**Background**

Small repair shops and laboratories clean oily machined parts by hand with brushes and solvent. They want a heated benchtop ultrasonic parts cleaner that works with water and mild detergent. The maker presses and folds sheet-metal ware. Its folding brake cannot close a four-sided wrap, and nobody on its line can tune electronics unit by unit.

**Goals**

- Clean parts up to 200 x 75 x 70 mm, 2 kg in all, fully covered by a 5 litre fill. M3 nuts must not be lost.
- Hold at least 5.5 litres to the brim.
- Give at least 25 W of rated ultrasonic power per litre at that fill.
- Warm 5 litres from 20 to 50 °C within 75 minutes.
- Run for a set time at a set temperature, worked with wet hands.
- Let one person carry and empty it: at most 14 kg with liquid and parts.

**Constraints**

- 3,000 units a year, at a works cost of about 150 US dollars.
- Bench space of 380 x 200 mm under a shelf at 350 mm, lid on, cord not counted.
- When full, it must not tip under a 15 N push at the rim.
- 120 V, 60 Hz, from an outlet shared with other tools: at most 500 W.
- The shops' own cords must fit: IEC 60320 C14 inlet.
- Earth pin to any metal that can be touched: at most 0.1 ohm.
- Left on with no liquid, heating must stop by itself, even if one safeguard fails.
- Spills and drips at the rim must not reach live parts.
- A repairer must reach the electronics with a screwdriver.

The designer's answer:

**What the brief comes to in numbers**

- Ultrasound: 25 W/l x 5 l = 125 W.
- Heat: 5 kg x 4.19 kJ/kgK x 30 K = 628 kJ. Over 75 minutes that is 140 W, before losses.
- Lifting: 5.1 kg of machine, 0.6 kg of lid and basket, 5 kg of water and 2 kg of parts make 12.7 kg, or about 62 N per hand. I design each handle for 65 N. That is barely the load itself: carrying handles are usually asked to bear four times it, 4 x 62 = 248 N. Hood, screws and wall must be worked out and tested for that, and may need thicker ABS.

**Where the electronics go**

1. *The generator lies under the bath.* Beside it there is no room. The tank's rim takes 330 mm of the 380, and the generator on edge, with standoffs and heat sinks, needs 54. Behind the 180 mm rim only 20 mm remain. Stacked, the height adds up as follows: feet and base 21, board on its standoffs 13.6, heat sinks 40, air 28.2, transducers 55.6, tank 151 and lid 0.6. That is 310 mm.

2. *Water must then stay above the mains.* The tank has no hole at all. A drain valve would add cost and a possible leak over the generator, and a machine of this weight can be tipped out by hand. The tank's rim turns down and ends 9 mm outside the housing wall, beyond the louvre hoods and the rocker. The handles and the cord's plug reach further out and catch drips. The joint between handle and wall has no seal in the model yet; it needs one, and the spill test must include the plug. An EPDM ring between rim and housing seals, centres the tank and keeps vibration out of the walls.

**The bath**

3. *A drawn tank in 304, 1 mm thick.* A tank welded from sheet needs little tooling, but its corner seams need grinding and would be shaken for life. At 3,000 a year a draw tool is worth having. Drawing asks for 32 mm corners, a 20 mm floor radius and walls that open upward by 1.5°. From 300 x 150 x 150 mm at the mouth, 6.3 litres remain to the brim; the nominal size is 6.5. Five litres stand about 120 mm deep.

4. *Three bought 60 W transducers.* Two give 120 W, just short of 125; three give 180 W. I choose 40 kHz because it makes finer bubbles than the 25 to 28 kHz types, which suits threads and small bores. They come poled, preloaded and matched, so the shop handles no loose ceramic. Each screws on a welded M10 x 1 stud at a pitch of 85 mm. The stud only clamps the epoxy: 2 N m gives 2 / (0.2 x 0.010) = 1 kN.

5. *The generator finds the resonance itself.* Bonding pulls the transducers down to an estimated 37.5 kHz, and the liquid shifts them further. A fixed frequency would need trimming on every unit. This generator follows the transducers' current instead.

6. *Two 100 W heater strips under the floor.* Heaters on the walls would fall dry as the liquid evaporates; the floor falls dry last. The strips lie 41 mm either side of the centre line, beside the transducers. Foam 10 mm thick, squeezed to 7.2 mm under a steel channel, presses them on. A 150 °C cut-out sits on one strip and a 192 °C one-shot fuse on the other, both in series with the pair.

**Parts in and out**

7. *A basket, to keep parts off the shaken floor.* Its inside is 241 x 88 x 83 mm. The 5 mm openings hold an M3 nut, which is 5.5 mm across flats. An even mesh alone would still lose one. Along the tray's bottom edges its gaps would be about 7 mm long, and a nut on edge could slip through. Across each upright corner the nearest wires would stand 4 and 5.5 mm apart, or 6.8 mm on the slant; less 1 mm of wire that leaves 5.8 mm, and a nut lying flat could slip out. So one more wire runs round the bottom edges, and one more along each long side of the floor and up the corners. There the wires stand 4 and 3 mm apart, or 5 mm on the slant, which leaves 4 mm. No gap is over 5 mm, though the mesh may cost more. The mesh stands 28 mm up, on silicone shoes beyond the outer transducers. A part 70 mm high ends about 100 mm above the tank floor, under the liquid. The bails hinge 15 mm above the liquid before parts raise it; raised, they bring the hands 60 mm over the hot rim.

8. *A pressed lid with a sunken panel.* The panel keeps it from sliding off, and the grip lies below the lid's top face, so it adds no height.

**The case, its handles and its controls**

9. *A folded 304 housing, 0.8 mm thick.* A moulded shell needs a large tool and separate earthed screening. Folded sheet needs neither, which serves the cost aim. Because the brake cannot close the wrap, it is two pieces, spot welded to strips behind the seams.

10. *Handles let into the end walls.* A bow handle would put the pull well outside a thin wall. These ABS hoods give the fingers about 17 mm, of which 4.5 lies behind the wall's face, and stand out less than 15 mm.

11. *Keys under one film.* A knob for time and one for heat would each need a shaft through the wall. A formed 200 x 110 mm overlay covers five keys and the display without a gap.

12. *Feet at 260 x 112 mm.* The sole's outer edge stands about 65 mm from the centre line, so the full unit, without lid and basket, tips at 99 N x 65 / 309 = 21 N.

13. *Air without a fan.* It enters through 14 slots in the base and leaves by four louvres in each end and four in the rear. Whether that cools the transistors at full power is to be tested.

**How each family is made**

- Tank, lid: drawn or pressed, trimmed and polished; soft radii and sloped walls.
- Housing, base: turret punched; the housing is then folded with one bend radius.
- Lid grip, heater clamps, basket ears: blanked in small dies.
- Basket hoops, legs, bails: 3 mm wire, all bent at one radius; hoops and legs are then welded.
- Handles: injection moulded, with the pocket open at the back so the tool needs no slide. A bonded sheet closes it.
- Seal, feet: compression moulded.
- Heat sinks: sawn from extruded profile.
- Seam strips: laser cut. Overlay: film, formed hot. Basket shoes: cut from tube. Boards: etched, fitted and soldered.
- Insulating sheet, window, handle backs, labels: die cut.
- Bought: transducers, heaters, thermal devices, inlet with switch, display, mesh, studs, screws.

**Order of assembly**

1. Weld studs and standoffs under the tank. Fit heaters, cut-out, fuse and clamps, then transducers and thermistor.
2. Weld the housing and set its rivet nuts. Fit handles, control board, overlay, inlet and cable clips.
3. Bond on the rim seal and lower the tank into it.
4. Build feet, insulating sheet and generator on the base.
5. Plug in the harnesses, tighten the earth nuts and close the base with six screws.
6. Test earth and insulation, stick on the labels, add basket and lid.

**Check against the brief**

- Part size and cover: met.
- M3 nuts: met, no gap in the tray is over 5 mm.
- Brim volume: met, 6.3 litres.
- Ultrasonic power: met as rated, 36 W/l. The power delivered is to be tested.
- Warm-up: to be tested. 200 W needs 52 minutes without losses.
- Timed, heated runs with wet hands: provided by the controller and overlay; to be tested.
- Weight: met by the sum, 12.7 of at most 14 kg. Most of the boards' small parts and the wires aren't modelled, so a finished machine must be weighed.
- Carrying: missed. Each handle is designed for 65 N, not for 248 N; hood, screws and wall have to be worked out for that. Emptying by tipping is to be tried too, for grip and for stray water.
- Size: met, about 342 x 180 x 310 mm over the handles.
- Tipping: met when full, 21 N. Empty, it tips at about 11 N.
- Mains power and inlet: met, C14 and 180 + 200 = 380 W; up to 500 W, 120 W remain for the generator's losses and the controls.
- Earth resistance: missed for the loose basket, which stands on silicone shoes; to be tested for the rest. The basket stands inside the earthed tank, away from anything live: may the buyer's limit leave it out?
- Dry running, spills: to be tested, spills once the handles are sealed to the wall.
- Repair access: met for reaching the electronics. Six screws release the base, and the generator comes down with it. Not shown for the control board: its upper screws sit some 120 mm above the base, two of them between transducers, and a short driver must be tried on them. Taking the base right away also needs a spanner for its earth nut.
- Works cost: not costed; needed before release, against the 150 dollars. The folded housing, the bought transducers and the missing drain serve it.

Trade-offs I accept:

- The handle screws can be reached only by cutting out the bonded tank.
- The handle backs stand about 1 mm from the hot tank wall, so their temperature needs testing.
- The lid can shift some 7 mm on the rim.
- Lid and rim get hot. The controller therefore holds the bath to 50 °C, pausing heat and ultrasound above it, which may lengthen runs; a ten-second touch of bare metal burns only from about 55 °C. Still open is how long a run lasts without a pause: 180 W of ultrasound can warm 5 litres by 0.5 K a minute. That must be measured, and the buyer asked whether it will do.

For the buyer: the stronger handles and their seals are not yet in the model that follows. They must be in before release, and they, the 50 °C limit and the extra basket wires must be tested.

design.py (build123d, millimetres) builds the pieces and their assembly, and ends with product, the parts list, where each made piece names the folder of its shop programs. Its other words: bodies: what moves as one, the first standing still; joins: how the copies of a body hold; joints: a tree, each at 0 in the pose drawn; after: joints that move first; holds_by: the pair that keeps a setting, or hand, or load; loose: taken away before the rest moves; order: each copy with the way it comes from, and how far; show: about six seconds of the product at work; set: formed after fitting; slack: loose by nature, but captive; carries: the load of its use; yearly: how many are made in a year; spec: the ratings, loads, sizes and flows of such a product; harnesses: wires and cables with their ends, holds and runs, cut to length; fills: oil, gas, sand, potting or vacuum in a vessel, not drawn. Part 1 of 2:

FILE: design.py
"""Benchtop ultrasonic parts cleaner: 6.5 litres, 40 kHz, 180 W, heater 200 W, 120 V. The rear faces -y, the controls +y."""
from math import cos, radians, tan

from build123d import *


# Feet and base
FOOT_H, FOOT_D, FOOT_SOLE_D, FOOT_BORE, FOOT_HOLE, FOOT_WEB = 20, 24, 21, 13, 7.5, 3
FEET = [(x, y) for x in (-130, 130) for y in (-56, 56)]
BASE_L, BASE_W, BASE_T, BASE_HOLE = 310, 160, 1, 8  # the holes clear the rivet nuts' heads
BASE_SCREWS = [(-71, -74), (71, -74), (-110, 74), (110, 74), (-149, 0), (149, 0)]  # the base fits one way only
VENT_L, VENT_W = 18, 3
VENTS = [(x, y) for x in (-130, 130) for y in range(-18, 19, 6)]
M4, M4_CLEAR, WASHER = 4, 4.5, (12, 4.3, 1.6)
RIVET_D, RIVET_L, RIVET_THREAD, RIVET_HEAD = 6, 8, 5, (7, 0.5)  # rivet nuts as set
BASE_TOP = FOOT_H + BASE_T

# Lid
HEIGHT = 310
LID_L, LID_W, LID_R, LID_T = 320, 170, 7, 0.6
PANEL_L, PANEL_W, PANEL_R, PANEL_DEPTH, PANEL_SLOPE = 290, 138, 24, 10, 35
LEDGE_D, LEDGE_DEPTH, DISH_D, DISH_DEPTH = 82, 2, 60, 11
GRIP_SIZE, GRIP_R, GRIP_T, CROWN_SIZE, CROWN_R, CROWN_H = (74, 18), 5, 0.8, (52, 8), 3.5, 2

# Tank and rim seal
TANK_L, TANK_W, TANK_DEPTH, TANK_T = 300, 150, 150, 1
TANK_R, FLOOR_R, MOUTH_R, TANK_DRAFT = 32, 20, 4, 1.5
LITRES = 5  # working fill
RIM_L, RIM_W, RIM_R, RIM_DROP, RIM_FLARE, RIM_EDGE_R = 330, 180, 9, 5.5, 30, 3
RIM_Z = HEIGHT - LID_T
FLOOR_Z = RIM_Z - TANK_DEPTH - TANK_T  # underside of the tank
SEAL_TOP, SEAL_LIP, SEAL_H, SEAL_PLAY = 1.5, 1.2, 4.5, 0.2
SEAL_Z = RIM_Z - TANK_T

# Housing; places on its walls are heights above the floor
CASE_L, CASE_W, CASE_T, BEND_R, FLANGE, FLANGE_GAP = 312, 162, 0.8, 1, 14, 0.5
CASE_TOP = SEAL_Z - SEAL_TOP
CORNER_R = BEND_R + CASE_T
SEAM_GAP = 1.5
END_SEAM_X = 60  # a second seam at the back of the left end, as a closed wrap strikes the brake's punch
STRIP_W, STRIP_L, STRIP_R = 24, 280, 2
LOUVRE_L, LOUVRE_W, LOUVRE_H = 60, 7, 3.5  # hoods with flat slopes
LOUVRE_X, LOUVRE_ZS = -77, [56 + 14 * k for k in range(4)]
INLET_AT, INLET_FACE, INLET_CUT = (75, 90), (31, 44), (27.5, 40.5)
SOCKET_Y, ROCKER_Y, ROCKER_SWING, INLET_DEPTH, TAB_L = 5.5, -12.5, 20, 22, 8
INLET_TABS = {"L": (-7, -12.5), "N": (7, -12.5), "PE": (0, 9.5)}
RATING_AT, RATING_W, RATING_H, RATING_TIP = (77, 200), 60, 68, 18
RATING_OUTLINE = [(RATING_W / 2, 0), (-RATING_W / 2, 0), (-RATING_W / 2, -RATING_H), (0, -RATING_H - RATING_TIP), (RATING_W / 2, -RATING_H)]
BARCODE_AT, BARCODE_SIZE, LABEL_R, LABEL_T = (75, 50), (45, 31), 1.5, 0.1

# Handles: a flared hood over a pocket that is let into the wall
HANDLE_Z, HANDLE_L, HANDLE_H, HANDLE_R, HANDLE_OUT, HANDLE_WALL = 227, 88, 48, 3, 15, 2
HOOD_L, HOOD_TOP, HOOD_LIP, HOOD_FLARE, HOOD_DRAFT = 86, 22, 2, 18, 3
POCKET_L, POCKET_H, POCKET_DEPTH, BACK_T = 66, 40, 4.5, 1  # four fingers, with 17 between back and lip
COLLAR = (POCKET_L + 2 * HANDLE_WALL, POCKET_H + 2 * HANDLE_WALL)
HANDLE_CUT = [s + 0.4 for s in COLLAR]
HANDLE_SCREWS, BOSS_W, PILOT = [(-39, 4), (39, 4)], 7, (1.45, 1.33, 11.5)  # in the cheeks; pilot holes: radius at mouth and floor, depth

# Transducers, bought poled, preloaded and matched: a half wave at 40 kHz free and 37.5 kHz bonded, measured down from the tank
STACK_XS = (-85, 0, 85)
THREAD_D, THREAD_PITCH = 10, 1  # M10 x 1 on stud, head and bolt
STUD_L, STUD_TIP, STUD_FOOT_D, STUD_FOOT_L = 9, 8.4, 8, 1.5  # the foot is thinner than the thread's core; the stud only clamps the epoxy, with 1 kN
FACE_D, FACE_LAND, CONE_END, HEAD_L, RECESS_D, RECESS_DEPTH = 48, 4, 20, 26, 15, 2.5
RING_D, RING_BORE, RING_T = 38, 15, 5
FOIL_T, TAG_L, TAG_W, TAG_HOLE, TAG_HOLE_AT = 0.3, 10, 6.5, 2.5, 25.5
MASS_L, EDGE_BREAK = 12, 0.5
BOLT_L, BOLT_CLEAR, BOLT_HEAD_D, BOLT_HEAD_H, BOLT_KEY = 35, 10.5, 16, 7, 8
LAYER = RING_T + FOIL_T
MASS_AT = HEAD_L + 2 * LAYER

# Heater strips, clamped under the floor, which falls dry last; the thermistor on the sloping front wall
HEATER_Y, HEATER_SIZE, PATCH_SIZE = 41, (220, 25, 0.8), (12, 7, 2.4)
GUARD_SIZE, GUARD_TAIL, LEAD_Y = (13.5, 5.4, 2.4), (30, 3, 1.4), 8  # cut-out and thermal fuse, with their leads as far as the strip's end
CLAMP_L, CLAMP_W, CLAMP_H, CLAMP_T, CLAMP_SLOT = 248, 29, 7, 1, (5, 3.5)
CLAMP_LIFT, CLAMP_SCREWS = 8, [(-117, 0), (117, 0)]  # squeezes a foam of 10 by 28 %
SENSOR_X, SENSOR_Z, SENSOR_SIZE = 80, 191, (6, 14, 3)

# Generator board
PCB_T, PCB_R, PCB_HOLE, M3, M3_CORE = 1.6, 2, 3.5, 3, 2.5
STANDOFF_L, STANDOFF_THREAD = 12, 6  # under both boards
GEN_SIZE, GEN_AT = (190, 104), (-20, 0)
GEN_HOLES = [(x, y) for x in (-110, -16, 70) for y in (-47, 47)]
GEN_TOP = BASE_TOP + STANDOFF_L + PCB_T
FETS, FET_BACK, FET_TAB, FET_HOLE_Z, FET_STAGGER = [(-46, 26), (14, 26)], 3.15, 2.5, 18, 3.5
SINK_W, SINK_DEPTH, SINK_H, SINK_BASE, SINK_TAP = 36, 19, 40, 6, 6
FINS, FIN_T, FIN_R = 6, 2, 0.6
FIN_PITCH = (SINK_W - FIN_T) / (FINS - 1)
SINK_SCREWS = [(x, FET_BACK + SINK_BASE / 2) for x in (-12, 12)]  # from the transistor
SINK_HOLES = [(x + u, y + v) for x, y in FETS for u, v in SINK_SCREWS]
SHEET_SIZE, SHEET_T, SHEET_HOLE = (196, 110), 0.5, 8

# Control panel, as seen from the front
CONTROL_Z, CONTROL_SIZE, CONTROL_AT = 110, (196, 80), (-38, 0)
CONTROL_HOLES = [(-130, 32), (-130, -32), (-54, 34), (54, 34), (-24, -32), (24, -32)]
KEYS = [(-42, -16), (-22, -16), (22, -16), (42, -16), (0, -28)]  # time and heat down and up, start
KEY_HOLE, KEY_STROKE, KEY_PAD, KEY_RISE = 9, 0.25, 18, 1.2
LCD_AT, WINDOW_SIZE, PANE_SIZE, PANE_R = (0, 17), (72, 24), (71.4, 23.4), 1.5
LCD_HOLES, LCD_HOLE, LCD_LIFT = [(x, y) for x in (-37.5, 37.5) for y in (-15.5, 15.5)], 2.7, 2.5  # 1602 module: M2.5 at 75 x 31
LCD_SCREWS = [(LCD_AT[0] + x, LCD_AT[1] + y) for x, y in LCD_HOLES]
OVERLAY_SIZE, OVERLAY_T = (200, 110), 0.3

# Basket, along the middles of its wires
BASKET_L, BASKET_W, BASKET_H, BASKET_LIFT = 248, 95, 85, 28
MESH_PITCH, MESH_WIRE, MESH_EDGE = 6, 1, 41.5  # the last wire along each long side also closes the corners
ROD_D, ROD_R, BUTT_GAP, HOOP_ZS = 3, 5, 0.2, (BASKET_H, BASKET_H - 7 * MESH_PITCH)
LEG_X, LEG_W, LEG_GAP = BASKET_L / 2 - ROD_R, BASKET_W + 2 * ROD_D, 40  # beyond the outer transducers
SHOE_D, SHOE_L, SHOE_GRIP, SHOE_Y = 7, 22, 0.4, 33
BAIL_X, BAIL_Z, BAIL_L, BAIL_W, BAIL_END = 131, 135, 75, 90, 15  # folded they lie on the legs, under the lid; raised they stand 60 over the rim
EAR_SIZE, EAR_R, EAR_T, EAR_HOLE = (20, 24), 4, 1.5, 3.4
BATH_Z = FLOOR_Z + TANK_T
BASKET_Z = BATH_Z + BASKET_LIFT
BASKET_ENDS = [Pos(0, 0, BATH_Z) * Rot(0, 0, a) for a in (0, 180)]

# Outer faces of the walls: x along the wall, y up, z outward
REAR, RIGHT, FRONT, LEFT = (Rot(0, 0, 90 * k) * Pos(0, -(CASE_W, CASE_L)[k % 2] / 2) * Rot(90, 0, 0) for k in range(4))
SEAMS = [REAR, LEFT * Pos(END_SEAM_X, 0)]
INSIDE = Pos(0, 0, -CASE_T) * Rot(0, 180, 0)
LOUVRES = [wall * Pos(x, z) for wall, x in ((REAR, LOUVRE_X), (RIGHT, 0), (LEFT, 0)) for z in LOUVRE_ZS]
HANDLES = [wall * Pos(0, HANDLE_Z) for wall in (RIGHT, LEFT)]
INLET, CONTROLS = REAR * Pos(*INLET_AT), FRONT * Pos(0, CONTROL_Z)
CONTROL_TOP = CONTROLS * Pos(0, 0, -CASE_T - STANDOFF_L)
STACKS = [Pos(x, 0, FLOOR_Z) * Rot(180, 0, 0) for x in STACK_XS]
HEATERS = [Pos(0, y, FLOOR_Z) * Rot(180, 0, 0) for y in (-HEATER_Y, HEATER_Y)]
GUARDS = [at * Pos(HEATER_SIZE[0] / 2, -LEAD_Y, HEATER_SIZE[2]) for at in HEATERS]
TANK_SIDE = TANK_W / 2 + TANK_T - (RIM_Z - SENSOR_Z) * tan(radians(TANK_DRAFT))
SENSOR = Rot(0, 0, 180) * Pos(SENSOR_X, -TANK_SIDE, SENSOR_Z) * Rot(90 + TANK_DRAFT, 0, 0)
# Earth studs: supply, bond to the tank, bond to the base, tank, base
EARTHS = [*(REAR * Pos(135, z) * INSIDE for z in (100, 130, 70)), Pos(120, 0, FLOOR_Z) * Rot(180, 0, 0), Pos(130, 33, BASE_TOP)]
EARTH_FLANGE, LUG_T, LOCK_T = 0.8, 0.8, 0.5
CLIP_BORES = {"Mains": 4.8, "Feed": 4.8, "Heater": 3, "Earth": 2.5, "Output": 4}
CLIPS = {"Mains": RIGHT * Pos(-10, 115), "Feed": RIGHT * Pos(-5, 42), "Heater": RIGHT * Pos(-5, 150), "Earth": RIGHT * Pos(-50, 50), "Output": LEFT * Pos(30, 115)}
CLIP_AXIS = 5
UP = (Align.CENTER, Align.CENTER, Align.MIN)
DOWN = (Align.CENTER, Align.CENTER, Align.MAX)


def under_tank(t):
    """All that lies t or more under the tank's wet face; the rim's top is z = 0."""
    with BuildPart() as p:
        with BuildSketch(Plane.XY.offset(-RIM_DROP)) as skirt:
            RectangleRounded(RIM_L, RIM_W, RIM_R)
            if t:
                offset(amount=-t * (1 + tan(radians(RIM_FLARE)) ** 2) ** 0.5)
        extrude(amount=RIM_DROP - t, taper=RIM_FLARE)
        fillet(p.edges().group_by(Axis.Z)[-1], RIM_EDGE_R - t)
        extrude(skirt.sketch, amount=-TANK_DEPTH - 20)
        with BuildSketch(-Plane.XY):
            RectangleRounded(TANK_L + 2 * t, TANK_W + 2 * t, TANK_R + t)
        extrude(amount=TANK_DEPTH + t, taper=TANK_DRAFT, mode=Mode.SUBTRACT)
        _, floor, rim = p.faces().filter_by(Plane.XY).sort_by(Axis.Z)
        fillet(floor.edges(), FLOOR_R + t)
        fillet(rim.inner_wires()[0].edges(), MOUTH_R - t)
    return p.part


def make_tank():
    with BuildPart() as p:
        add(under_tank(0))
        add(under_tank(TANK_T), mode=Mode.SUBTRACT)
        with BuildSketch(Plane.XY.offset(-RIM_DROP)):  # trimmed at the foot of the skirt
            Rectangle(RIM_L + 10, RIM_W + 10)
            Rectangle(CASE_L, CASE_W, mode=Mode.SUBTRACT)
        extrude(amount=-HEIGHT, mode=Mode.SUBTRACT)
    return p.part


def under_lid(t, margin=10):
    """All that lies t or more under the lid's top face, which is z = 0."""
    ledge = -PANEL_DEPTH - LEDGE_DEPTH - t
    shift = t * tan(radians(22.5))
    with BuildPart() as p:
        with Locations((0, 0, -t)):
            Box(LID_L + 2 * margin, LID_W + 2 * margin, 40 - t, align=DOWN)
        with BuildSketch(-Plane.XY.offset(-t)):
            grow = t * tan(radians(45 - PANEL_SLOPE / 2))
            RectangleRounded(PANEL_L + 2 * grow, PANEL_W + 2 * grow, PANEL_R + grow)
        extrude(amount=PANEL_DEPTH, taper=PANEL_SLOPE, mode=Mode.SUBTRACT)
        _, panel, brim = p.faces().filter_by(Plane.XY).sort_by(Axis.Z)
        fillet(panel.edges(), 4 + t)
        fillet(brim.inner_wires()[0].edges(), 4 - t)
        with BuildSketch(Plane.XZ):  # finger dish inside a ledge for the grip
            with BuildLine():
                edge = LEDGE_D / 2 + shift
                Polyline((0, ledge - DISH_DEPTH), (0, ledge + LEDGE_DEPTH), (edge, ledge + LEDGE_DEPTH), (edge - LEDGE_DEPTH, ledge), (DISH_D / 2 + shift, ledge))
                TangentArc((0, ledge - DISH_DEPTH), (DISH_D / 2 + shift, ledge), tangent=(1, 0))
            make_face()
        revolve(axis=Axis.Z, mode=Mode.SUBTRACT)
        lip, root, brow = p.edges().filter_by(GeomType.CIRCLE).filter_by(lambda e: e.is_closed).sort_by(SortBy.RADIUS)
        fillet(root, 2 + t)
        fillet([lip, brow], 3 - t)
    return p.part


def make_lid():
    with BuildPart() as p:
        add(under_lid(0))
        add(under_lid(LID_T), mode=Mode.SUBTRACT)
        with BuildSketch():
            RectangleRounded(LID_L, LID_W, LID_R)
        extrude(amount=-40, mode=Mode.INTERSECT)
    return p.part


def make_lid_grip():
    """A crowned strap across the dish."""
    with BuildPart() as p:
        add(plate(GRIP_SIZE, GRIP_R, GRIP_T))
        for z, mode in ((GRIP_T, Mode.ADD), (0, Mode.SUBTRACT)):
            with BuildSketch(Plane.XY.offset(z)):
                RectangleRounded(*[s + 2 * CROWN_H for s in CROWN_SIZE], CROWN_R + CROWN_H)
            extrude(amount=CROWN_H, taper=45, mode=mode)
    return p.part


def make_rim_seal():
    """A channel that sits on the housing's top edge; its brim centres the tank by the skirt."""
    inset = TANK_T / cos(radians(RIM_FLARE)) + (RIM_DROP - TANK_T - SEAL_TOP) * tan(radians(RIM_FLARE)) + SEAL_PLAY
    with BuildPart() as p:
        with BuildSketch(Plane.XY.offset(-SEAL_TOP)):
            RectangleRounded(RIM_L - 2 * inset, RIM_W - 2 * inset, RIM_R - inset)
        extrude(amount=SEAL_TOP, taper=RIM_FLARE)
        fillet(p.edges().group_by(Axis.Z)[-1], RIM_EDGE_R - TANK_T)
        with BuildSketch():
            RectangleRounded(CASE_L, CASE_W, CORNER_R)
        extrude(amount=-SEAL_H, mode=Mode.SUBTRACT)
        for lip, top, mode in ((SEAL_LIP, 0, Mode.ADD), (0, SEAL_TOP, Mode.SUBTRACT)):
            with BuildSketch(Plane.XY.offset(-top)):
                RectangleRounded(CASE_L + 2 * lip, CASE_W + 2 * lip, CORNER_R + lip)
                RectangleRounded(CASE_L - 2 * (CASE_T + lip), CASE_W - 2 * (CASE_T + lip), BEND_R, mode=Mode.SUBTRACT)
            extrude(amount=top - SEAL_H, mode=mode)
    return p.part


def louvre_hood():
    with BuildPart() as p:
        with BuildSketch(Plane.YZ):
            Polygon((-LOUVRE_W / 2, 0), (LOUVRE_W / 2, 0), (-LOUVRE_W / 2, LOUVRE_H), align=None)
        extrude(amount=LOUVRE_L / 2, both=True)
        with BuildSketch(Plane.XZ):
            Trapezoid(LOUVRE_L, LOUVRE_H, 45, align=(Align.CENTER, Align.MIN))
        extrude(amount=LOUVRE_W, both=True, mode=Mode.INTERSECT)
    return p.part


def housing_wrap():
    """All four walls, parted at the seams: the small piece, then the large one."""
    hood = louvre_hood()
    with BuildPart() as p:
        with BuildSketch(Plane.XY.offset(BASE_TOP + CORNER_R)):
            RectangleRounded(CASE_L, CASE_W, CORNER_R)
            offset(amount=-CASE_T, mode=Mode.SUBTRACT)
        extrude(amount=CASE_TOP - BASE_TOP - CORNER_R)
        for wall, length in ((REAR, CASE_L), (RIGHT, CASE_W), (FRONT, CASE_L), (LEFT, CASE_W)):  # mitred bottom flanges
            span, bend = length - 2 * (CORNER_R + FLANGE_GAP), wall * Pos(0, BASE_TOP + CORNER_R, -CORNER_R)
            with BuildSketch(Plane(bend * Rot(0, 90, 0))):
                Circle(CORNER_R)
                Circle(BEND_R, mode=Mode.SUBTRACT)
                Rectangle(CORNER_R, CORNER_R, align=Align.MAX, mode=Mode.INTERSECT)
            extrude(amount=span / 2, both=True)
            with BuildSketch(Plane(bend * Rot(-90, 0, 0)).offset(-CORNER_R)):
                Trapezoid(span, FLANGE - CORNER_R, 45, align=(Align.CENTER, Align.MIN))
            extrude(amount=CASE_T)
        with Locations([(x, y, BASE_TOP) for x, y in BASE_SCREWS]):
            Cylinder(RIVET_D / 2, CASE_T, align=UP, mode=Mode.SUBTRACT)
        with Locations(SEAMS):
            Box(SEAM_GAP, 2 * HEIGHT, 3 * FLANGE, mode=Mode.SUBTRACT)
        with Locations(LOUVRES):
            add(hood)
            add(Pos(0, 0, -CASE_T) * hood, mode=Mode.SUBTRACT)
        with BuildSketch(Plane(INLET)):
            Rectangle(*INLET_CUT)
        with BuildSketch(*map(Plane, HANDLES)):
            RectangleRounded(*HANDLE_CUT, HANDLE_R)
            with Locations(HANDLE_SCREWS):
                Circle(M4_CLEAR / 2)
        with BuildSketch(Plane(CONTROLS)):
            with Locations(LCD_AT):
                Rectangle(*WINDOW_SIZE)
            with Locations(KEYS):
                Circle(KEY_HOLE / 2)
        extrude(amount=-CASE_T, mode=Mode.SUBTRACT)
    return p.solids().sort_by(SortBy.VOLUME)


def make_housing():
    return housing_wrap()[1]


def make_housing_end():
    return housing_wrap()[0]


def plate(size, radius, thickness, holes=(), hole_d=0, middle=(0, 0)):
    with BuildPart() as p:
        with BuildSketch():
            with Locations(middle):
                RectangleRounded(*size, radius)
            if holes:
                with Locations(holes):
                    Circle(hole_d / 2, mode=Mode.SUBTRACT)
        extrude(amount=thickness)
    return p.part


def make_seam_strip():
    return plate((STRIP_W, STRIP_L), STRIP_R, CASE_T)


def make_base():
    with BuildPart() as p:
        with BuildSketch():
            Rectangle(BASE_L, BASE_W)
            with Locations(BASE_SCREWS):
                Circle(BASE_HOLE / 2, mode=Mode.SUBTRACT)
            with Locations(VENTS):
                SlotOverall(VENT_L, VENT_W, mode=Mode.SUBTRACT)
            with Locations(FEET):
                Circle(RIVET_D / 2, mode=Mode.SUBTRACT)
        extrude(amount=BASE_T)
    return p.part


def turned(*outline):
    """A round piece from its half section, as (radius, z)."""
    with BuildPart() as p:
        with BuildSketch(Plane.XZ):
            Polygon(*outline, align=None)
        revolve(axis=Axis.Z)
    return p.part


def make_foot():
    with BuildPart() as p:
        add(turned((FOOT_HOLE / 2, 0), (FOOT_D / 2, 0), (FOOT_SOLE_D / 2, FOOT_H), (FOOT_BORE / 2 + 0.5, FOOT_H), (FOOT_BORE / 2, FOOT_WEB), (FOOT_HOLE / 2, FOOT_WEB)))
        fillet(p.edges().group_by(Axis.Z)[-1], 1)
    return p.part


def handle_hood(inset):
    """The hood and its cheeks, so far inside their outer faces."""
    brow = HANDLE_OUT - (HOOD_TOP - HOOD_LIP) * tan(radians(HOOD_FLARE))
    with BuildPart() as p:
        with BuildSketch(Plane.YZ) as side:
            Polygon((-HOOD_TOP - 9, -5), (HOOD_TOP + 0.4, -5), (HOOD_TOP, brow), (HOOD_LIP, HANDLE_OUT), align=None)
            fillet(side.vertices().sort_by(Axis.Y)[-2:], 3)
            if inset:
                offset(amount=-inset)
        extrude(amount=HANDLE_L / 2, both=True)
        with BuildSketch(Plane.XZ):
            Trapezoid(HOOD_L - 2 * inset, 2 * HANDLE_OUT, 90 - HOOD_DRAFT, align=(Align.CENTER, Align.MIN))
        extrude(amount=HANDLE_H, both=True, mode=Mode.INTERSECT)
        ends = p.faces().sort_by(Axis.X)
        fillet([e for f in (ends[0], ends[-1]) for e in f.edges() if e.center().Z > 0], 1)
    return p.part


def make_handle():
    """A hooded grip, open downward; z = 0 lies on the wall."""
    hood, lining = handle_hood(0), handle_hood(HANDLE_WALL)
    roof, lip = POCKET_H / 2, HANDLE_OUT - HANDLE_WALL / cos(radians(HOOD_FLARE))
    with BuildPart() as pocket:
        with BuildSketch(Plane.YZ) as side:
            Polygon((-roof, -POCKET_DEPTH), (roof, -POCKET_DEPTH), (roof - 0.3, lip - (roof - HOOD_LIP) * tan(radians(HOOD_FLARE))),
                    (HOOD_LIP, lip), (HOOD_LIP - 0.1, lip + 4), (0.5 - roof, lip + 4), align=None)
            fillet(side.vertices().sort_by(Axis.Y)[2:4], 1.5)
        extrude(amount=HANDLE_L / 2, both=True)
        with BuildSketch(Plane.XY.offset(-POCKET_DEPTH)):
            Rectangle(POCKET_L, HANDLE_H)
        extrude(amount=2 * HANDLE_OUT, taper=1, mode=Mode.INTERSECT)
    with BuildPart() as hollows:  # the cheeks are cored from the back, round the bosses
        add(lining)
        for size, y in (((COLLAR[0], HANDLE_H), 0), ((HANDLE_L, BOSS_W), HANDLE_SCREWS[0][1])):
            with BuildSketch(), Locations((0, y)):
                Rectangle(*size)
            extrude(amount=HANDLE_OUT, taper=-1, mode=Mode.SUBTRACT)
        split(bisect_by=Plane.XY)
    with BuildPart() as p:
        for size, height in (((HANDLE_L, HANDLE_H), HANDLE_WALL), (COLLAR, -POCKET_DEPTH)):
            with BuildSketch():
                RectangleRounded(*size, HANDLE_R)
            extrude(amount=height, taper=1)
        add(hood.split(Plane.XY.offset(HANDLE_WALL)))
        add([pocket.part, hollows.part], mode=Mode.SUBTRACT)
        with Locations(HANDLE_SCREWS):
            Cone(*PILOT, align=UP, mode=Mode.SUBTRACT)
    return p.part


def make_handle_back():
    """It closes the pocket"""
    return plate(COLLAR, HANDLE_R, BACK_T)


def make_heater_clamp():
    """A channel round the cushion; z = 0 lies on the standoffs."""
    with BuildPart() as p:
        with BuildSketch(Plane.YZ):
            for t, mode in ((CLAMP_T, Mode.ADD), (0, Mode.SUBTRACT)):
                with Locations((0, t)):
                    RectangleRounded(CLAMP_W - 2 * (CLAMP_T - t), 2 * CLAMP_H, BEND_R + t, align=(Align.CENTER, Align.MAX), mode=mode)
            Rectangle(CLAMP_W, 2 * (CLAMP_H - CLAMP_T), mode=Mode.INTERSECT)
        extrude(amount=CLAMP_L / 2, both=True)
        with BuildSketch(), Locations(CLAMP_SCREWS):
            SlotOverall(*CLAMP_SLOT)
        extrude(amount=CLAMP_T, mode=Mode.SUBTRACT)
    return p.part


def ring(outer, bore, length):
    with BuildPart() as p:
        Cylinder(outer / 2, length, align=UP)
        Hole(bore / 2)
    return p.part


def make_heat_sink():
    """Its origin is the middle of the transistor's row of legs."""
    with BuildPart() as p:
        with BuildSketch() as s:
            with Locations((0, FET_BACK)):
                Rectangle(SINK_W, SINK_BASE, align=(Align.CENTER, Align.MIN))
                with GridLocations(FIN_PITCH, 0, FINS, 1):
                    Rectangle(FIN_T, SINK_DEPTH, align=(Align.CENTER, Align.MIN))
            fillet(s.vertices(), FIN_R)
        extrude(amount=SINK_H)
        with Locations([Pos(*at) * Rot(180, 0, 0) for at in SINK_SCREWS]):
            Hole(M3 / 2, SINK_TAP)
            Hole(M3_CORE / 2, SINK_TAP + 2)
        with Locations(Pos(0, FET_BACK, FET_HOLE_Z) * Rot(90, 0, 0)):
            Hole(M3 / 2)
    return p.part


def make_generator_board():
    return plate(GEN_SIZE, PCB_R, PCB_T, GEN_HOLES + SINK_HOLES, PCB_HOLE, GEN_AT)


def make_control_board():
    with BuildPart() as p:
        add(plate(CONTROL_SIZE, PCB_R, PCB_T, CONTROL_HOLES, PCB_HOLE, CONTROL_AT))
        with Locations(LCD_SCREWS):
            Hole(LCD_HOLE / 2)
    return p.part


def make_insulating_sheet():
    return plate(SHEET_SIZE, PCB_R, SHEET_T, GEN_HOLES, SHEET_HOLE, GEN_AT)


def make_display_window():
    return plate(PANE_SIZE, PANE_R, CASE_T)


def under_overlay(t):
    """All that lies behind the film, up to t from its back: a dome over each key."""
    radius = (KEY_PAD ** 2 / 4 + KEY_RISE ** 2) / (2 * KEY_RISE)
    with BuildPart() as p:
        with Locations((0, 0, t)):
            Box(OVERLAY_SIZE[0] + 20, OVERLAY_SIZE[1] + 20, 10 + t, align=DOWN)
        with Locations([(x, y, KEY_RISE + t) for x, y in KEYS]):
            Sphere(radius + t, 72, align=DOWN)
    return p.part


def make_overlay():
    with BuildPart() as p:
        Box(*OVERLAY_SIZE, 2 * (KEY_RISE + OVERLAY_T), align=UP)
        add(under_overlay(OVERLAY_T), mode=Mode.INTERSECT)
        add(under_overlay(0), mode=Mode.SUBTRACT)
    return p.part


def make_rating_label():
    with BuildPart() as p:
        with BuildSketch() as s:
            Polygon(*RATING_OUTLINE, align=None)
            fillet(s.vertices(), LABEL_R)
        extrude(amount=LABEL_T)
    return p.part


def make_barcode_label():
    return plate(BARCODE_SIZE, LABEL_R, LABEL_T)


def bent_wire(points, diameter, radius):
    with BuildPart() as p:
        with BuildLine() as path:
            FilletPolyline(*points, radius=radius)
        with BuildSketch(Plane(points[0], z_dir=Vector(points[1]) - Vector(points[0]))):
            Circle(diameter / 2)
        sweep(path=path.wire())
    return p.part


def frame_path(span, height, gap):
    return [(gap / 2, 0), (span / 2, 0), (span / 2, height), (-span / 2, height), (-span / 2, 0), (-gap / 2, 0)]


HOOP = frame_path(BASKET_L, BASKET_W, BUTT_GAP)
LEG = frame_path(LEG_W, BAIL_Z - ROD_D - SHOE_D / 2, LEG_GAP)
BAIL = frame_path(BAIL_W, BAIL_L, BAIL_W + 2 * BAIL_END)


def make_basket_hoop():
    return bent_wire(HOOP, ROD_D, ROD_R)


def make_basket_leg():
    return bent_wire(LEG, ROD_D, ROD_R)


def make_basket_bail():
    return bent_wire(BAIL, ROD_D, ROD_R)


def make_basket_ear():
    """Its origin is the hole for the bail."""
    return plate(EAR_SIZE, EAR_R, EAR_T, [(0, 0)], EAR_HOLE, tuple(EAR_R - s / 2 for s in EAR_SIZE))


def make_basket_shoe():
    return ring(SHOE_D, ROD_D - SHOE_GRIP, SHOE_L)


# Bought parts
def make_basket_mesh():
    """Bands round two layers of stirrups; the wires are square"""
    length, width, t = BASKET_L - ROD_D, BASKET_W - ROD_D, MESH_WIRE
    with BuildPart() as band:
        with BuildSketch():
            RectangleRounded(length, width, ROD_R - ROD_D / 2)
            offset(amount=-t, mode=Mode.SUBTRACT)
        extrude(amount=t / 2, both=True)
    wires = [Pos(0, 0, z) * band.part for z in range(BASKET_H, 0, -MESH_PITCH)]
    for layer, (span, run) in enumerate(((width, length), (length, width))):
        with BuildPart() as stirrup:
            Box(t, span - 2 * t, BASKET_H - layer * t, align=DOWN)
            Box(t, span - 4 * t, BASKET_H - (layer + 1) * t, align=DOWN, mode=Mode.SUBTRACT)
        row = GridLocations(MESH_PITCH, 0, (run - ROD_R) // MESH_PITCH, 1)
        wires += [Pos(0, 0, BASKET_H) * Rot(0, 0, 90 * layer) * at * stirrup.part for at in row]
    wires += [Pos(0, y, BASKET_H) * Rot(0, 0, 90) * stirrup.part for y in (-MESH_EDGE, MESH_EDGE)]
    with BuildPart() as p:
        add(wires, clean=False)
    return p.part


def make_stud():
    """As welded, when its ignition tip has burnt off."""
    r, foot = THREAD_D / 2, STUD_FOOT_D / 2
    return turned((0, 0), (foot, 0), (foot, STUD_FOOT_L), (r, STUD_FOOT_L), (r, STUD_L - r + STUD_TIP / 2), (STUD_TIP / 2, STUD_L), (0, STUD_L))


def make_head():
    """The radiating face is z = 0; its recess clears the stud's weld."""
    r = THREAD_D / 2
    return turned((RECESS_D / 2, 0), (FACE_D / 2 - EDGE_BREAK, 0), (FACE_D / 2, EDGE_BREAK), (FACE_D / 2, FACE_LAND), (RING_D / 2, CONE_END),
                  (RING_D / 2, HEAD_L), (r, HEAD_L), (r, RECESS_DEPTH), (RECESS_D / 2, RECESS_DEPTH))


def make_piezo_rings():
    """The pair on their insulating sleeve."""
    with BuildPart() as p:
        Cylinder(RING_BORE / 2, 2 * LAYER, align=UP)
        with Locations((0, 0, 0), (0, 0, LAYER)):
            Cylinder(RING_D / 2, RING_T, align=UP)
        Hole(BOLT_CLEAR / 2)
    return p.part


def make_electrode():
    with BuildPart() as p:
        with BuildSketch() as s:
            Circle(RING_D / 2)
            Rectangle(TAG_W, RING_D / 2 + TAG_L, align=(Align.CENTER, Align.MIN))
            fillet(s.vertices().filter_by(lambda v: v.Y > 1), 2)
            Circle(RING_BORE / 2, mode=Mode.SUBTRACT)
            with Locations((0, TAG_HOLE_AT)):
                Circle(TAG_HOLE / 2, mode=Mode.SUBTRACT)
        extrude(amount=FOIL_T)
    return p.part


def make_back_mass():
    r, bore = RING_D / 2, BOLT_CLEAR / 2
    return turned((bore, 0), (r, 0), (r, MASS_L - EDGE_BREAK), (r - EDGE_BREAK, MASS_L), (bore + EDGE_BREAK, MASS_L), (bore, MASS_L - EDGE_BREAK))


def make_preload_bolt():
    with BuildPart() as p:
        with BuildSketch():
            Circle(BOLT_HEAD_D / 2)
            RegularPolygon(BOLT_KEY / 2, 6, major_radius=False, mode=Mode.SUBTRACT)
        extrude(amount=BOLT_HEAD_H)
        Cylinder(BOLT_HEAD_D / 2, BOLT_HEAD_H / 3, align=UP)
        Cylinder(THREAD_D / 2, BOLT_L, align=DOWN)
    return p.part


def make_heater():
    """With the patch over its leads."""
    with BuildPart() as p:
        Box(*HEATER_SIZE, align=UP)
        with Locations(((HEATER_SIZE[0] - PATCH_SIZE[0]) / 2, LEAD_Y)):
            Box(*PATCH_SIZE, align=UP)
    return p.part


def make_guard():
    """Cut-out or thermal fuse; its origin is where the leads come out from under the cushion."""
    with BuildPart() as p:
        for size, x in ((GUARD_TAIL, 0), (GUARD_SIZE, -GUARD_TAIL[0])):
            with Locations((x, 0)):
                Box(*size, align=(Align.MAX, Align.CENTER, Align.MIN))
    return p.part


def make_inlet():
    """IEC 60320 C14 socket over its switch; z = 0 lies on the wall."""
    body = [s - 0.2 for s in INLET_CUT]
    with BuildPart() as p:
        add(plate(INLET_FACE, 3, 3))
        fillet(p.edges().group_by(Axis.Z)[-1], 0.8)
        Box(*body, INLET_DEPTH, align=DOWN)
        with BuildSketch(Plane.XZ):  # snap barbs
            w = body[0] / 2
            Polygon((-w, -6), (w, -6), (w + 0.6, -CASE_T), (-w - 0.6, -CASE_T), align=None)
        extrude(amount=5, both=True)
        with BuildSketch(Plane.XY.offset(3)):
            with Locations((0, SOCKET_Y)):
                RectangleRounded(24.5, 16.5, 2)
            with Locations([(x, SOCKET_Y + 8.25) for x in (-12.25, 12.25)]):
                Rectangle(6.5, 6.5, rotation=45, mode=Mode.SUBTRACT)
        extrude(amount=-17, mode=Mode.SUBTRACT)
        with Locations((0, ROCKER_Y, 3)):
            Box(16, 11, 10, align=DOWN, mode=Mode.SUBTRACT)
        with Locations((0, ROCKER_Y, 0)):
            Cylinder(1.05, 14, rotation=(90, 0, 0), mode=Mode.SUBTRACT)
        with Locations([(x, y, -INLET_DEPTH) for x, y in INLET_TABS.values()]):  # push-on tabs 4.8 x 0.8
            Box(0.8, 4.8, TAB_L, align=DOWN)
    return p.part


def make_inlet_pin(length):
    with BuildPart() as p:
        Box(2, 4, length, align=UP)
        chamfer(p.edges().group_by(Axis.Z)[-1], 0.6)
    return p.part


def make_rocker():
    with BuildPart() as p:
        with BuildSketch(Plane.XZ):
            with BuildLine():
                Polyline((-6.6, 5.5), (-7.2, -2), (7.2, -2), (6.6, 5.5))
                ThreePointArc((6.6, 5.5), (0, 4.5), (-6.6, 5.5))
            make_face()
        extrude(amount=5.3, both=True)
        Cylinder(1, 13.8, rotation=(90, 0, 0))
    return p.part


def block(size):
    with BuildPart() as p:
        Box(*size, align=UP)
    return p.part


def make_transistor():
    """TO-220F with its insulated tab, standing, its middle leg set forward."""
    with BuildPart() as p:
        with Locations((0, FET_BACK, 5)):
            Box(10, FET_TAB, 16, align=(Align.CENTER, Align.MAX, Align.MIN))
            Box(10, 4.7, 9, align=(Align.CENTER, Align.MAX, Align.MIN))
        with Locations((-2.54, 0), (2.54, 0)):
            Box(0.8, 0.5, 5, align=UP)
        with BuildSketch(Plane.YZ):
            with BuildLine():
                FilletPolyline((0, 5), (0, 3.5), (-FET_STAGGER, 2), (-FET_STAGGER, 0), radius=0.8)
            trace(line_width=0.5)
        extrude(amount=0.4, both=True)
        with Locations((-2.54, 0), (0, -FET_STAGGER), (2.54, 0)):  # the legs end at their solder joints
            Cone(0.95, 0.5, 0.8, align=UP)
        with Locations(Pos(0, 0, FET_HOLE_Z) * Rot(90, 0, 0)):
            Hole(1.6)
    return p.part


def make_display():
    """16 x 2 character module with its pin header."""
    with BuildPart() as p:
        with Locations((-13, 15.5)):
            Box(40.6, 2.5, LCD_LIFT, align=UP)
        with Locations((0, 0, LCD_LIFT)):
            Box(80, 36, PCB_T, align=UP)
            Box(71, 24, 8.6, align=UP)
        with Locations(LCD_HOLES):
            Hole(1.45)
    return p.part


def make_key_switch():
    with BuildPart() as p:
        Box(6, 6, 3.6, align=UP)
        with Locations((0, 0, 1 - KEY_STROKE)):
            Cylinder(1.8, 3, align=UP, mode=Mode.SUBTRACT)
            Cylinder(2.3, 2 + KEY_STROKE, align=UP, mode=Mode.SUBTRACT)
    return p.part


def make_key_plunger():
    return turned((0, 1), (2.25, 1), (2.25, 3), (1.75, 3), (1.75, 4), (1.5, 13.5), (0, 13.5))


def make_screw(d, length, head_d, head_h):
    """Pan head with a cross recess."""
    with BuildPart() as p:
        Cylinder(head_d / 2, head_h, align=UP)
        fillet(p.edges().sort_by(Axis.Z)[-1], 0.55 * head_h)
        Cylinder(d / 2, length, align=DOWN)
        with Locations((0, 0, head_h)), PolarLocations(0, 2, angular_range=180):
            Box(d, d / 5, head_h, mode=Mode.SUBTRACT)
    return p.part


def make_nut(d, flats, height):
    with BuildPart() as p:
        with BuildSketch():
            RegularPolygon(flats / 2, 6, major_radius=False)
            Circle(d / 2, mode=Mode.SUBTRACT)
        extrude(amount=height)
    return p.part


def make_rivet_nut(grip):
    """As set, with its bulge on the sheet; z = 0 is the sheet's outer face."""
    r, head, rim, start = RIVET_D / 2, RIVET_HEAD[0] / 2, -RIVET_HEAD[1], RIVET_L - RIVET_THREAD
    return turned((r - 0.5, rim), (head, rim), (head, 0), (r, 0), (r, grip), (r + 1, grip), (r + 1, grip + 1), (r, grip + 1), (r, RIVET_L),
                  (M4 / 2, RIVET_L), (M4 / 2, start), (r - 0.5, start))


def make_earth_stud():
    return turned((0, 0), (2.75, 0), (2.75, EARTH_FLANGE), (M4 / 2, EARTH_FLANGE), (M4 / 2, 10), (0, 10))


def make_wire_clip(bore):
    with BuildPart() as p:
        Box(16, 16, 2, align=UP)
        with BuildSketch(Plane.YZ), Locations((0, CLIP_AXIS)):
            Circle(3.8)
            Circle(bore / 2 + 0.05, mode=Mode.SUBTRACT)
        extrude(amount=2.5, both=True)
    return p.part


def make_standoff(length=STANDOFF_L):
    floor = length - STANDOFF_THREAD
    return turned((0, 0), (3.25, 0), (3.25, 0.8), (2.5, 0.8), (2.5, length), (M3 / 2, length), (M3 / 2, floor), (0, floor))

if __name__ == "__main__":
    foot, handle, stud, head, piezo, electrode = make_foot(), make_handle(), make_stud(), make_head(), make_piezo_rings(), make_electrode()
    mass, sink, transistor, heater, clamp = make_back_mass(), make_heat_sink(), make_transistor(), make_heater(), make_heater_clamp()
    hoop, leg, bail, ear, shoe = make_basket_hoop(), make_basket_leg(), make_basket_bail(), make_basket_ear(), make_basket_shoe()
    washer, m3x6, tapping = ring(*WASHER), make_screw(3, 6, 5.6, 2.4), make_screw(3.5, 9.5, 6.6, 2.9)
    clips = {name: CLIPS[name] * INSIDE * make_wire_clip(bore) for name, bore in CLIP_BORES.items()}
    flip, upright = Rot(180, 0, 0), Rot(0, 0, 90) * Rot(90, 0, 0)
    assembly = Compound(children=[
        Location((0, 0, 0)) * make_housing(),  # Housing-1
        Location((0, 0, 0)) * make_housing_end(),  # Housing end-1
        *[at * Pos(0, SEAL_Z - SEAL_H - STRIP_L / 2) * INSIDE * make_seam_strip() for at in SEAMS],  # Seam strip
        Location((0, 0, SEAL_Z)) * make_rim_seal(),  # Rim seal-1
        Location((0, 0, RIM_Z)) * make_tank(),  # Tank-1
        Location((0, 0, HEIGHT)) * make_lid(),  # Lid-1
        Location((0, 0, HEIGHT - PANEL_DEPTH - LEDGE_DEPTH)) * make_lid_grip(),  # Lid grip-1
        Location((0, 0, FOOT_H)) * make_base(),  # Base-1
        *[Pos(x, y, BASE_TOP) * make_rivet_nut(CASE_T) for x, y in BASE_SCREWS],  # Housing rivet nut
        *[Pos(x, y, FOOT_H) * flip * washer for x, y in BASE_SCREWS],  # Base washer
        *[Pos(x, y, FOOT_H - WASHER[2]) * flip * make_screw(4, 10, 8, 3.1) for x, y in BASE_SCREWS],  # Base screw
        *[Pos(x, y, FOOT_H) * make_rivet_nut(BASE_T) for x, y in FEET],  # Base rivet nut
        *[Pos(x, y, FOOT_H) * flip * foot for x, y in FEET],  # Foot
        *[Pos(x, y, FOOT_H - FOOT_WEB) * flip * washer for x, y in FEET],  # Foot washer
        *[Pos(x, y, FOOT_H - FOOT_WEB - WASHER[2]) * flip * make_screw(4, 12, 8, 3.1) for x, y in FEET],  # Foot screw
        *[at * handle for at in HANDLES],  # Handle
        *[at * Pos(0, 0, -POCKET_DEPTH - BACK_T) * make_handle_back() for at in HANDLES],  # Handle back
        *[at * Pos(*hole) * INSIDE * tapping for at in HANDLES for hole in HANDLE_SCREWS],  # Handle screw
        INLET * make_inlet(),  # Inlet-1
        *[INLET * Pos(x, SOCKET_Y - 2, -14) * make_inlet_pin(12) for x in (-7, 7)],  # Inlet pin
        INLET * Pos(0, SOCKET_Y + 2, -14) * make_inlet_pin(15),  # Inlet earth pin-1
        INLET * Pos(0, ROCKER_Y) * Rot(0, -ROCKER_SWING / 2, 0) * make_rocker(),  # Rocker-1
        REAR * Pos(*RATING_AT) * make_rating_label(),  # Rating label-1
        REAR * Pos(*BARCODE_AT) * make_barcode_label(),  # Barcode label-1
        *[at * stud for at in STACKS],  # Stud
        *[at * head for at in STACKS],  # Transducer head
        *[at * Pos(0, 0, HEAD_L) * piezo for at in STACKS],  # Piezo rings
        *[at * Pos(0, 0, HEAD_L + RING_T + k * LAYER) * Rot(0, 0, 180 * k) * electrode for at in STACKS for k in (0, 1)],  # Electrode
        *[at * Pos(0, 0, MASS_AT) * mass for at in STACKS],  # Back mass
        *[at * Pos(0, 0, MASS_AT + MASS_L) * make_preload_bolt() for at in STACKS],  # Preload bolt
        *[at * heater for at in HEATERS],  # Heater
        GUARDS[0] * make_guard(),  # Thermal cutout-1
        GUARDS[1] * make_guard(),  # Thermal fuse-1
        *[at * Pos(0, 0, HEATER_SIZE[2]) * block((*HEATER_SIZE[:2], CLAMP_LIFT - HEATER_SIZE[2])) for at in HEATERS],  # Cushion
        *[at * Pos(*hole) * make_standoff(CLAMP_LIFT) for at in HEATERS for hole in CLAMP_SCREWS],  # Tank standoff
        *[at * Pos(0, 0, CLAMP_LIFT) * clamp for at in HEATERS],  # Heater clamp
        *[at * Pos(*hole, CLAMP_LIFT + CLAMP_T) * m3x6 for at in HEATERS for hole in CLAMP_SCREWS],  # Clamp screw
        SENSOR * block(SENSOR_SIZE),  # Thermistor-1
        *[at * make_earth_stud() for at in EARTHS],  # Earth stud
        *[at * Pos(0, 0, EARTH_FLANGE + LUG_T) * ring(8, 4.3, LOCK_T) for at in EARTHS],  # Toothed washer
        *[at * Pos(0, 0, EARTH_FLANGE + LUG_T + LOCK_T) * make_nut(M4, 7, 3.2) for at in EARTHS],  # Earth nut
        clips["Mains"],  # Mains clip-1
        clips["Feed"],  # Feed clip-1
        clips["Heater"],  # Heater clip-1
        clips["Earth"],  # Earth clip-1
        clips["Output"],  # Output clip-1
        *[Pos(x, y, BASE_TOP) * make_standoff() for x, y in GEN_HOLES],  # Base standoff
        Location((0, 0, BASE_TOP)) * make_insulating_sheet(),  # Insulating sheet-1
        Location((0, 0, GEN_TOP - PCB_T)) * make_generator_board(),  # Generator board-1
        *[Pos(x, y, GEN_TOP) * m3x6 for x, y in GEN_HOLES],  # Generator screw
        *[Pos(x, y, GEN_TOP) * sink for x, y in FETS],  # Heat sink
        *[Pos(x, y, GEN_TOP - PCB_T) * flip * m3x6 for x, y in SINK_HOLES],  # Sink screw
        *[Pos(x, y, GEN_TOP) * transistor for x, y in FETS],  # Transistor
        *[Pos(x, y + FET_BACK - FET_TAB, GEN_TOP + FET_HOLE_Z) * Rot(90, 0, 0) * make_screw(3, 8, 5.6, 2.4) for x, y in FETS],  # Transistor screw
        *[CONTROLS * Pos(*hole) * INSIDE * make_standoff() for hole in CONTROL_HOLES],  # Panel standoff
        CONTROL_TOP * Pos(0, 0, -PCB_T) * make_control_board(),  # Control board-1
        *[CONTROL_TOP * Pos(*hole, -PCB_T) * flip * m3x6 for hole in CONTROL_HOLES],  # Control screw
        CONTROL_TOP * Pos(*LCD_AT) * make_display(),  # Display-1
        *[CONTROL_TOP * Pos(*hole) * ring(4.5, LCD_HOLE, LCD_LIFT) for hole in LCD_SCREWS],  # Display spacer
        *[CONTROL_TOP * Pos(*hole, LCD_LIFT + PCB_T) * make_screw(2.5, 8, 5, 2.1) for hole in LCD_SCREWS],  # Display screw
        *[CONTROL_TOP * Pos(*hole, -PCB_T) * flip * make_nut(2.5, 5, 2) for hole in LCD_SCREWS],  # Display nut
        *[CONTROL_TOP * Pos(*key) * make_key_switch() for key in KEYS],  # Key switch
        *[CONTROL_TOP * Pos(*key) * make_key_plunger() for key in KEYS],  # Key plunger
        CONTROLS * Pos(*LCD_AT, -CASE_T) * make_display_window(),  # Display window-1
        CONTROLS * make_overlay(),  # Overlay-1
        *[Pos(0, -BASKET_W / 2, BASKET_Z + z) * hoop for z in HOOP_ZS],  # Basket hoop
        Location((0, 0, BASKET_Z)) * make_basket_mesh(),  # Basket mesh-1
        *[end * Pos(LEG_X, 0, SHOE_D / 2) * upright * leg for end in BASKET_ENDS],  # Basket leg
        *[end * Pos(LEG_X, y + SHOE_L / 2, SHOE_D / 2) * Rot(90, 0, 0) * shoe for end in BASKET_ENDS for y in (-SHOE_Y, SHOE_Y)],  # Basket shoe
        *[end * Pos(BAIL_X, (side * (LEG_W + ROD_D + EAR_T) + EAR_T) / 2, BAIL_Z) * Rot(90, 0, 0) * ear for end in BASKET_ENDS for side in (-1, 1)],  # Basket ear
        *[end * Pos(BAIL_X, 0, BAIL_Z) * Rot(0, 0, 90) * bail for end in BASKET_ENDS],  # Basket bail
    ])


def copies(name, count):
    return [f"{name}-{k + 1}" for k in range(count)]


def made(folder, material, finish, **more):
    return {"folder": folder, "material": material, "finish": finish, **more}


def thread(male, d, pitch, start, end):
    return {"male": male, "d": d, "pitch": pitch, "from": start, "to": end}


def put(names, way=None, travel=30):
    step = {"put": [names] if isinstance(names, str) else names}
    return {**step, "from": way, "travel": travel} if way else step


def point(place, *at):
    return [round(v, 2) for v in (place * Pos(*at)).position]


PX, NX, PY, NY, PZ, NZ = [1, 0, 0], [-1, 0, 0], [0, 1, 0], [0, -1, 0], [0, 0, 1], [0, 0, -1]
STEEL, FILM = "stainless steel 304", "polyester film"
INLET_UNIT = "IEC 60320 C14 snap-in mains inlet with two-pole rocker switch, 250 V 10 A"
KEY_UNIT = "tactile switch 6 x 6 x 13.5 with return dome, 1.6 N"
TRANSDUCER = "bolt-clamped ultrasonic cleaning transducer 40 kHz 60 W, 3.7 nF, face 48, tapped M10 x 1, matched within 0.2 kHz"
BASKET = ["Basket mesh-1", *copies("Basket hoop", 2), *copies("Basket leg", 2), *copies("Basket ear", 4), *copies("Basket shoe", 4)]
TANK_STUDS = copies("Stud", 3) + copies("Tank standoff", 4) + ["Earth stud-4"]
HOT_WIRE, HEATER_WIRE, EARTH_WIRE = "AWG20 silicone 600 V", "AWG20 PTFE", "AWG18 green-yellow"


def socket(board, ref, keyed):
    return {"board": f"{board} board-1", "ref": ref, "keyed": keyed}


def tab(name):
    return {"on": "Inlet-1", "by": "spade 4.8", "at": point(INLET, *INLET_TABS[name], -INLET_DEPTH - TAB_L), "out": PY}


def lug(k, out, axis):
    return {"on": f"Earth stud-{k}", "by": "ring M4", "at": point(EARTHS[k - 1], 0, 0, EARTH_FLANGE), "out": out, "row": axis}


def tag(stack, layer):
    at = point(STACKS[stack], 0, (TAG_HOLE_AT, -TAG_HOLE_AT)[layer], HEAD_L + (layer + 1) * LAYER)
    return {"on": f"Electrode-{2 * stack + layer + 1}", "by": "solder", "at": at, "out": NZ}


def clip(name):
    return {"by": f"{name} clip-1", "at": point(CLIPS[name] * INSIDE, 0, 0, CLIP_AXIS), "along": PY}


def leads(copy, at, pitch, out=NZ, row=PX):
    return {"on": copy, "by": "lead", "at": at, "out": out, "row": row, "pitch": pitch}


HARNESSES = [
    {"name": "Mains", "after": "@bath",
     "ends": {"l": tab("L"), "n": tab("N"), "board": socket("Control", "J1", "3-way housing")},
     "holds": {"pair": {"at": [112, -28, 78], "along": PX}, "clip": clip("Mains")},
     "runs": [["l", 54, "pair"], ["n", 38, "pair"], ["pair", 65, "clip", 70, "board"]],
     "wires": [["L", "l.1", "board.1", "AWG18 black", 3.2], ["N", "n.1", "board.2", "AWG18 white", 3.2]]},
    {"name": "Supply earth", "after": "@bath", "ends": {"pe": tab("PE"), "housing": lug(1, NX, PY)},
     "runs": [["pe", 100, "housing"]], "wires": [["PE", "pe.1", "housing.1", EARTH_WIRE]]},
    {"name": "Tank earth", "after": "@bath", "ends": {"housing": lug(2, NX, PY), "tank": lug(4, PX, NZ)},
     "runs": [["housing", 135, [132, -35, 132], "tank"]], "wires": [["PE", "housing.1", "tank.1", EARTH_WIRE]]},
    {"name": "Base earth", "after": "@bath", "ends": {"housing": lug(3, NZ, PY), "base": lug(5, NY, PZ)},
     "holds": {"clip": clip("Earth")}, "runs": [["housing", 38, "clip", 115, [130, -15, 40], "base"]], "wires": [["PE", "housing.1", "base.1", EARTH_WIRE]]},
    {"name": "Heater", "after": "@bath",  # the leads of strips, cut-out and thermal fuse meet in crimped splices
     "ends": {"board": socket("Control", "J3", "5-way housing"),
              **{f"strip{k}": leads(f"Heater-{k}", point(at, HEATER_SIZE[0] / 2, LEAD_Y, PATCH_SIZE[2] - 0.7), 3, PX, PY) for k, at in enumerate(HEATERS, 1)},
              **{name: leads(f"Thermal {name}-1", point(at, 0, 0, GUARD_TAIL[2] / 2), 1.5, PX, PY) for name, at in zip(("cutout", "fuse"), GUARDS)}},
     "holds": {"rear": {"at": [143, -28, 150], "along": PY}, "front": {"at": [140, 28, 138], "along": NZ}, "clip": clip("Heater")},
     "runs": [["strip1", 43, "rear"], ["cutout", 36, "rear"], ["rear", 26, "clip", 39, "front"], ["strip2", 39, "front"], ["fuse", 45, "front"], ["front", 82, "board"]],
     "wires": [[net, start, end, f"{HEATER_WIRE} {'white' if net == 'N' else 'red'}", amps] for net, start, end, amps in (
         ("L_HEAT", "board.1", "fuse.1", 1.7), ("L_GUARDED", "fuse.2", "cutout.1", 1.7), ("L_PAD", "cutout.2", "strip1.1", 0.85), ("L_PAD", "cutout.2", "strip2.1", 0.85),
         ("N", "strip1.2", "strip2.2", 0.85), ("N", "strip2.2", "board.5", 1.7))]},
    {"name": "Sensor", "after": "@bath",
     "ends": {"board": socket("Control", "J4", "small housing"), "ntc": leads("Thermistor-1", point(SENSOR, 0, -SENSOR_SIZE[1] / 2, SENSOR_SIZE[2] / 2), 1.5)},
     "runs": [["ntc", 105, [-80, 68, 135], [-68, 46, 125], "board"]],
     "wires": [["NTC", "ntc.1", "board.1", "AWG26 PTFE black", 0.001], ["GND", "ntc.2", "board.2", "AWG26 PTFE black", 0.001]]},
    {"name": "Generator feed", "after": "@bath", "ends": {"relay": socket("Control", "J2", "4-way housing"), "board": socket("Generator", "J1", "4-way housing")},
     "holds": {"clip": clip("Feed")}, "runs": [["relay", 95, "clip", 160, [100, -10, 60], "board"]],  # slack to lower the base
     "wires": [["L_RUN", "relay.1", "board.1", "AWG18 brown", 1.7], ["N", "relay.4", "board.4", "AWG18 white", 1.7]]},
    # Soldered on the bench, with a dab of silicone on each tag and link. The stacks stop on their studs at any angle: the longest way between two tags is 153
    {"name": "Transducers", "after": "Thermistor-1",
     "ends": {"board": socket("Generator", "J2", "yellow 3-way housing"), **{f"{pole}{k}": tag(k, layer) for k in range(3) for layer, pole in enumerate(("live", "return"))}},
     "holds": {"fork": {"at": [-128, 0, 105], "along": PX}, "clip": {**clip("Output"), "after": "@bath"},
               **{f"{pole} dab{k}": {"by": "glue", "on": "Tank-1", "at": [(STACK_XS[k] + STACK_XS[k + 1]) / 2, y, FLOOR_Z - 1.5], "along": PX}
                  for pole, y in (("live", -15), ("return", 15)) for k in (0, 1)}},
     "runs": [["board", 150, [-130, -58, 85], "clip", 42, "fork"], *[["fork", 95, f"{pole}0"] for pole in ("live", "return")],
              *[[f"{pole}{k}", 85, f"{pole} dab{k}", 85, f"{pole}{k + 1}"] for pole in ("live", "return") for k in (0, 1)]],
     "wires": [[net, start, f"{pole}{k}.1", f"{HOT_WIRE} {colour}", 1.7] for pin, net, pole, colour in ((1, "US_LIVE", "live", "red"), (2, "US_RETURN", "return", "black"))
               for k, start in enumerate((f"board.{pin}", f"{pole}0.1", f"{pole}1.1"))]},
]

product = {
    "name": "Benchtop ultrasonic parts cleaner",
    "yearly": 3000,
    "pieces": {
        "Housing": made("housing", STEEL, "stainless steel"),
        "Housing end": made("housing_end", STEEL, "stainless steel"),
        "Seam strip": made("seam_strip", STEEL, "stainless steel"),
        "Rim seal": made("rim_seal", "rubber EPDM", "black rubber"),
        "Tank": made("tank", STEEL, "polished stainless steel"),
        "Lid": made("lid", STEEL, "polished stainless steel"),
        "Lid grip": made("lid_grip", STEEL, "polished stainless steel"),
        "Base": made("base", STEEL, "stainless steel"),
        "Foot": made("foot", "rubber NBR", "black rubber"),
        "Handle": made("handle", "ABS", "black plastic"),
        "Handle back": made("handle_back", "PC V0", "black plastic"),
        "Rating label": made("rating_label", FILM, "#e4e0d8 plastic"),
        "Barcode label": made("barcode_label", FILM, "white plastic"),
        "Heater clamp": made("heater_clamp", STEEL, "stainless steel"),
        "Insulating sheet": made("insulating_sheet", "PC V0", "black plastic"),
        "Generator board": made("generator_board", "FR4", "green plastic"),
        "Heat sink": made("heat_sink", "aluminium 6063-T6", "aluminium"),
        "Control board": made("control_board", "FR4", "green plastic"),
        "Display window": made("display_window", "PC", "clear"),
        "Overlay": made("overlay", "PET", "clear"),
        "Basket hoop": made("basket_hoop", STEEL, "stainless steel"),
        "Basket leg": made("basket_leg", STEEL, "stainless steel"),
        "Basket bail": made("basket_bail", STEEL, "stainless steel"),
        "Basket ear": made("basket_ear", STEEL, "stainless steel"),
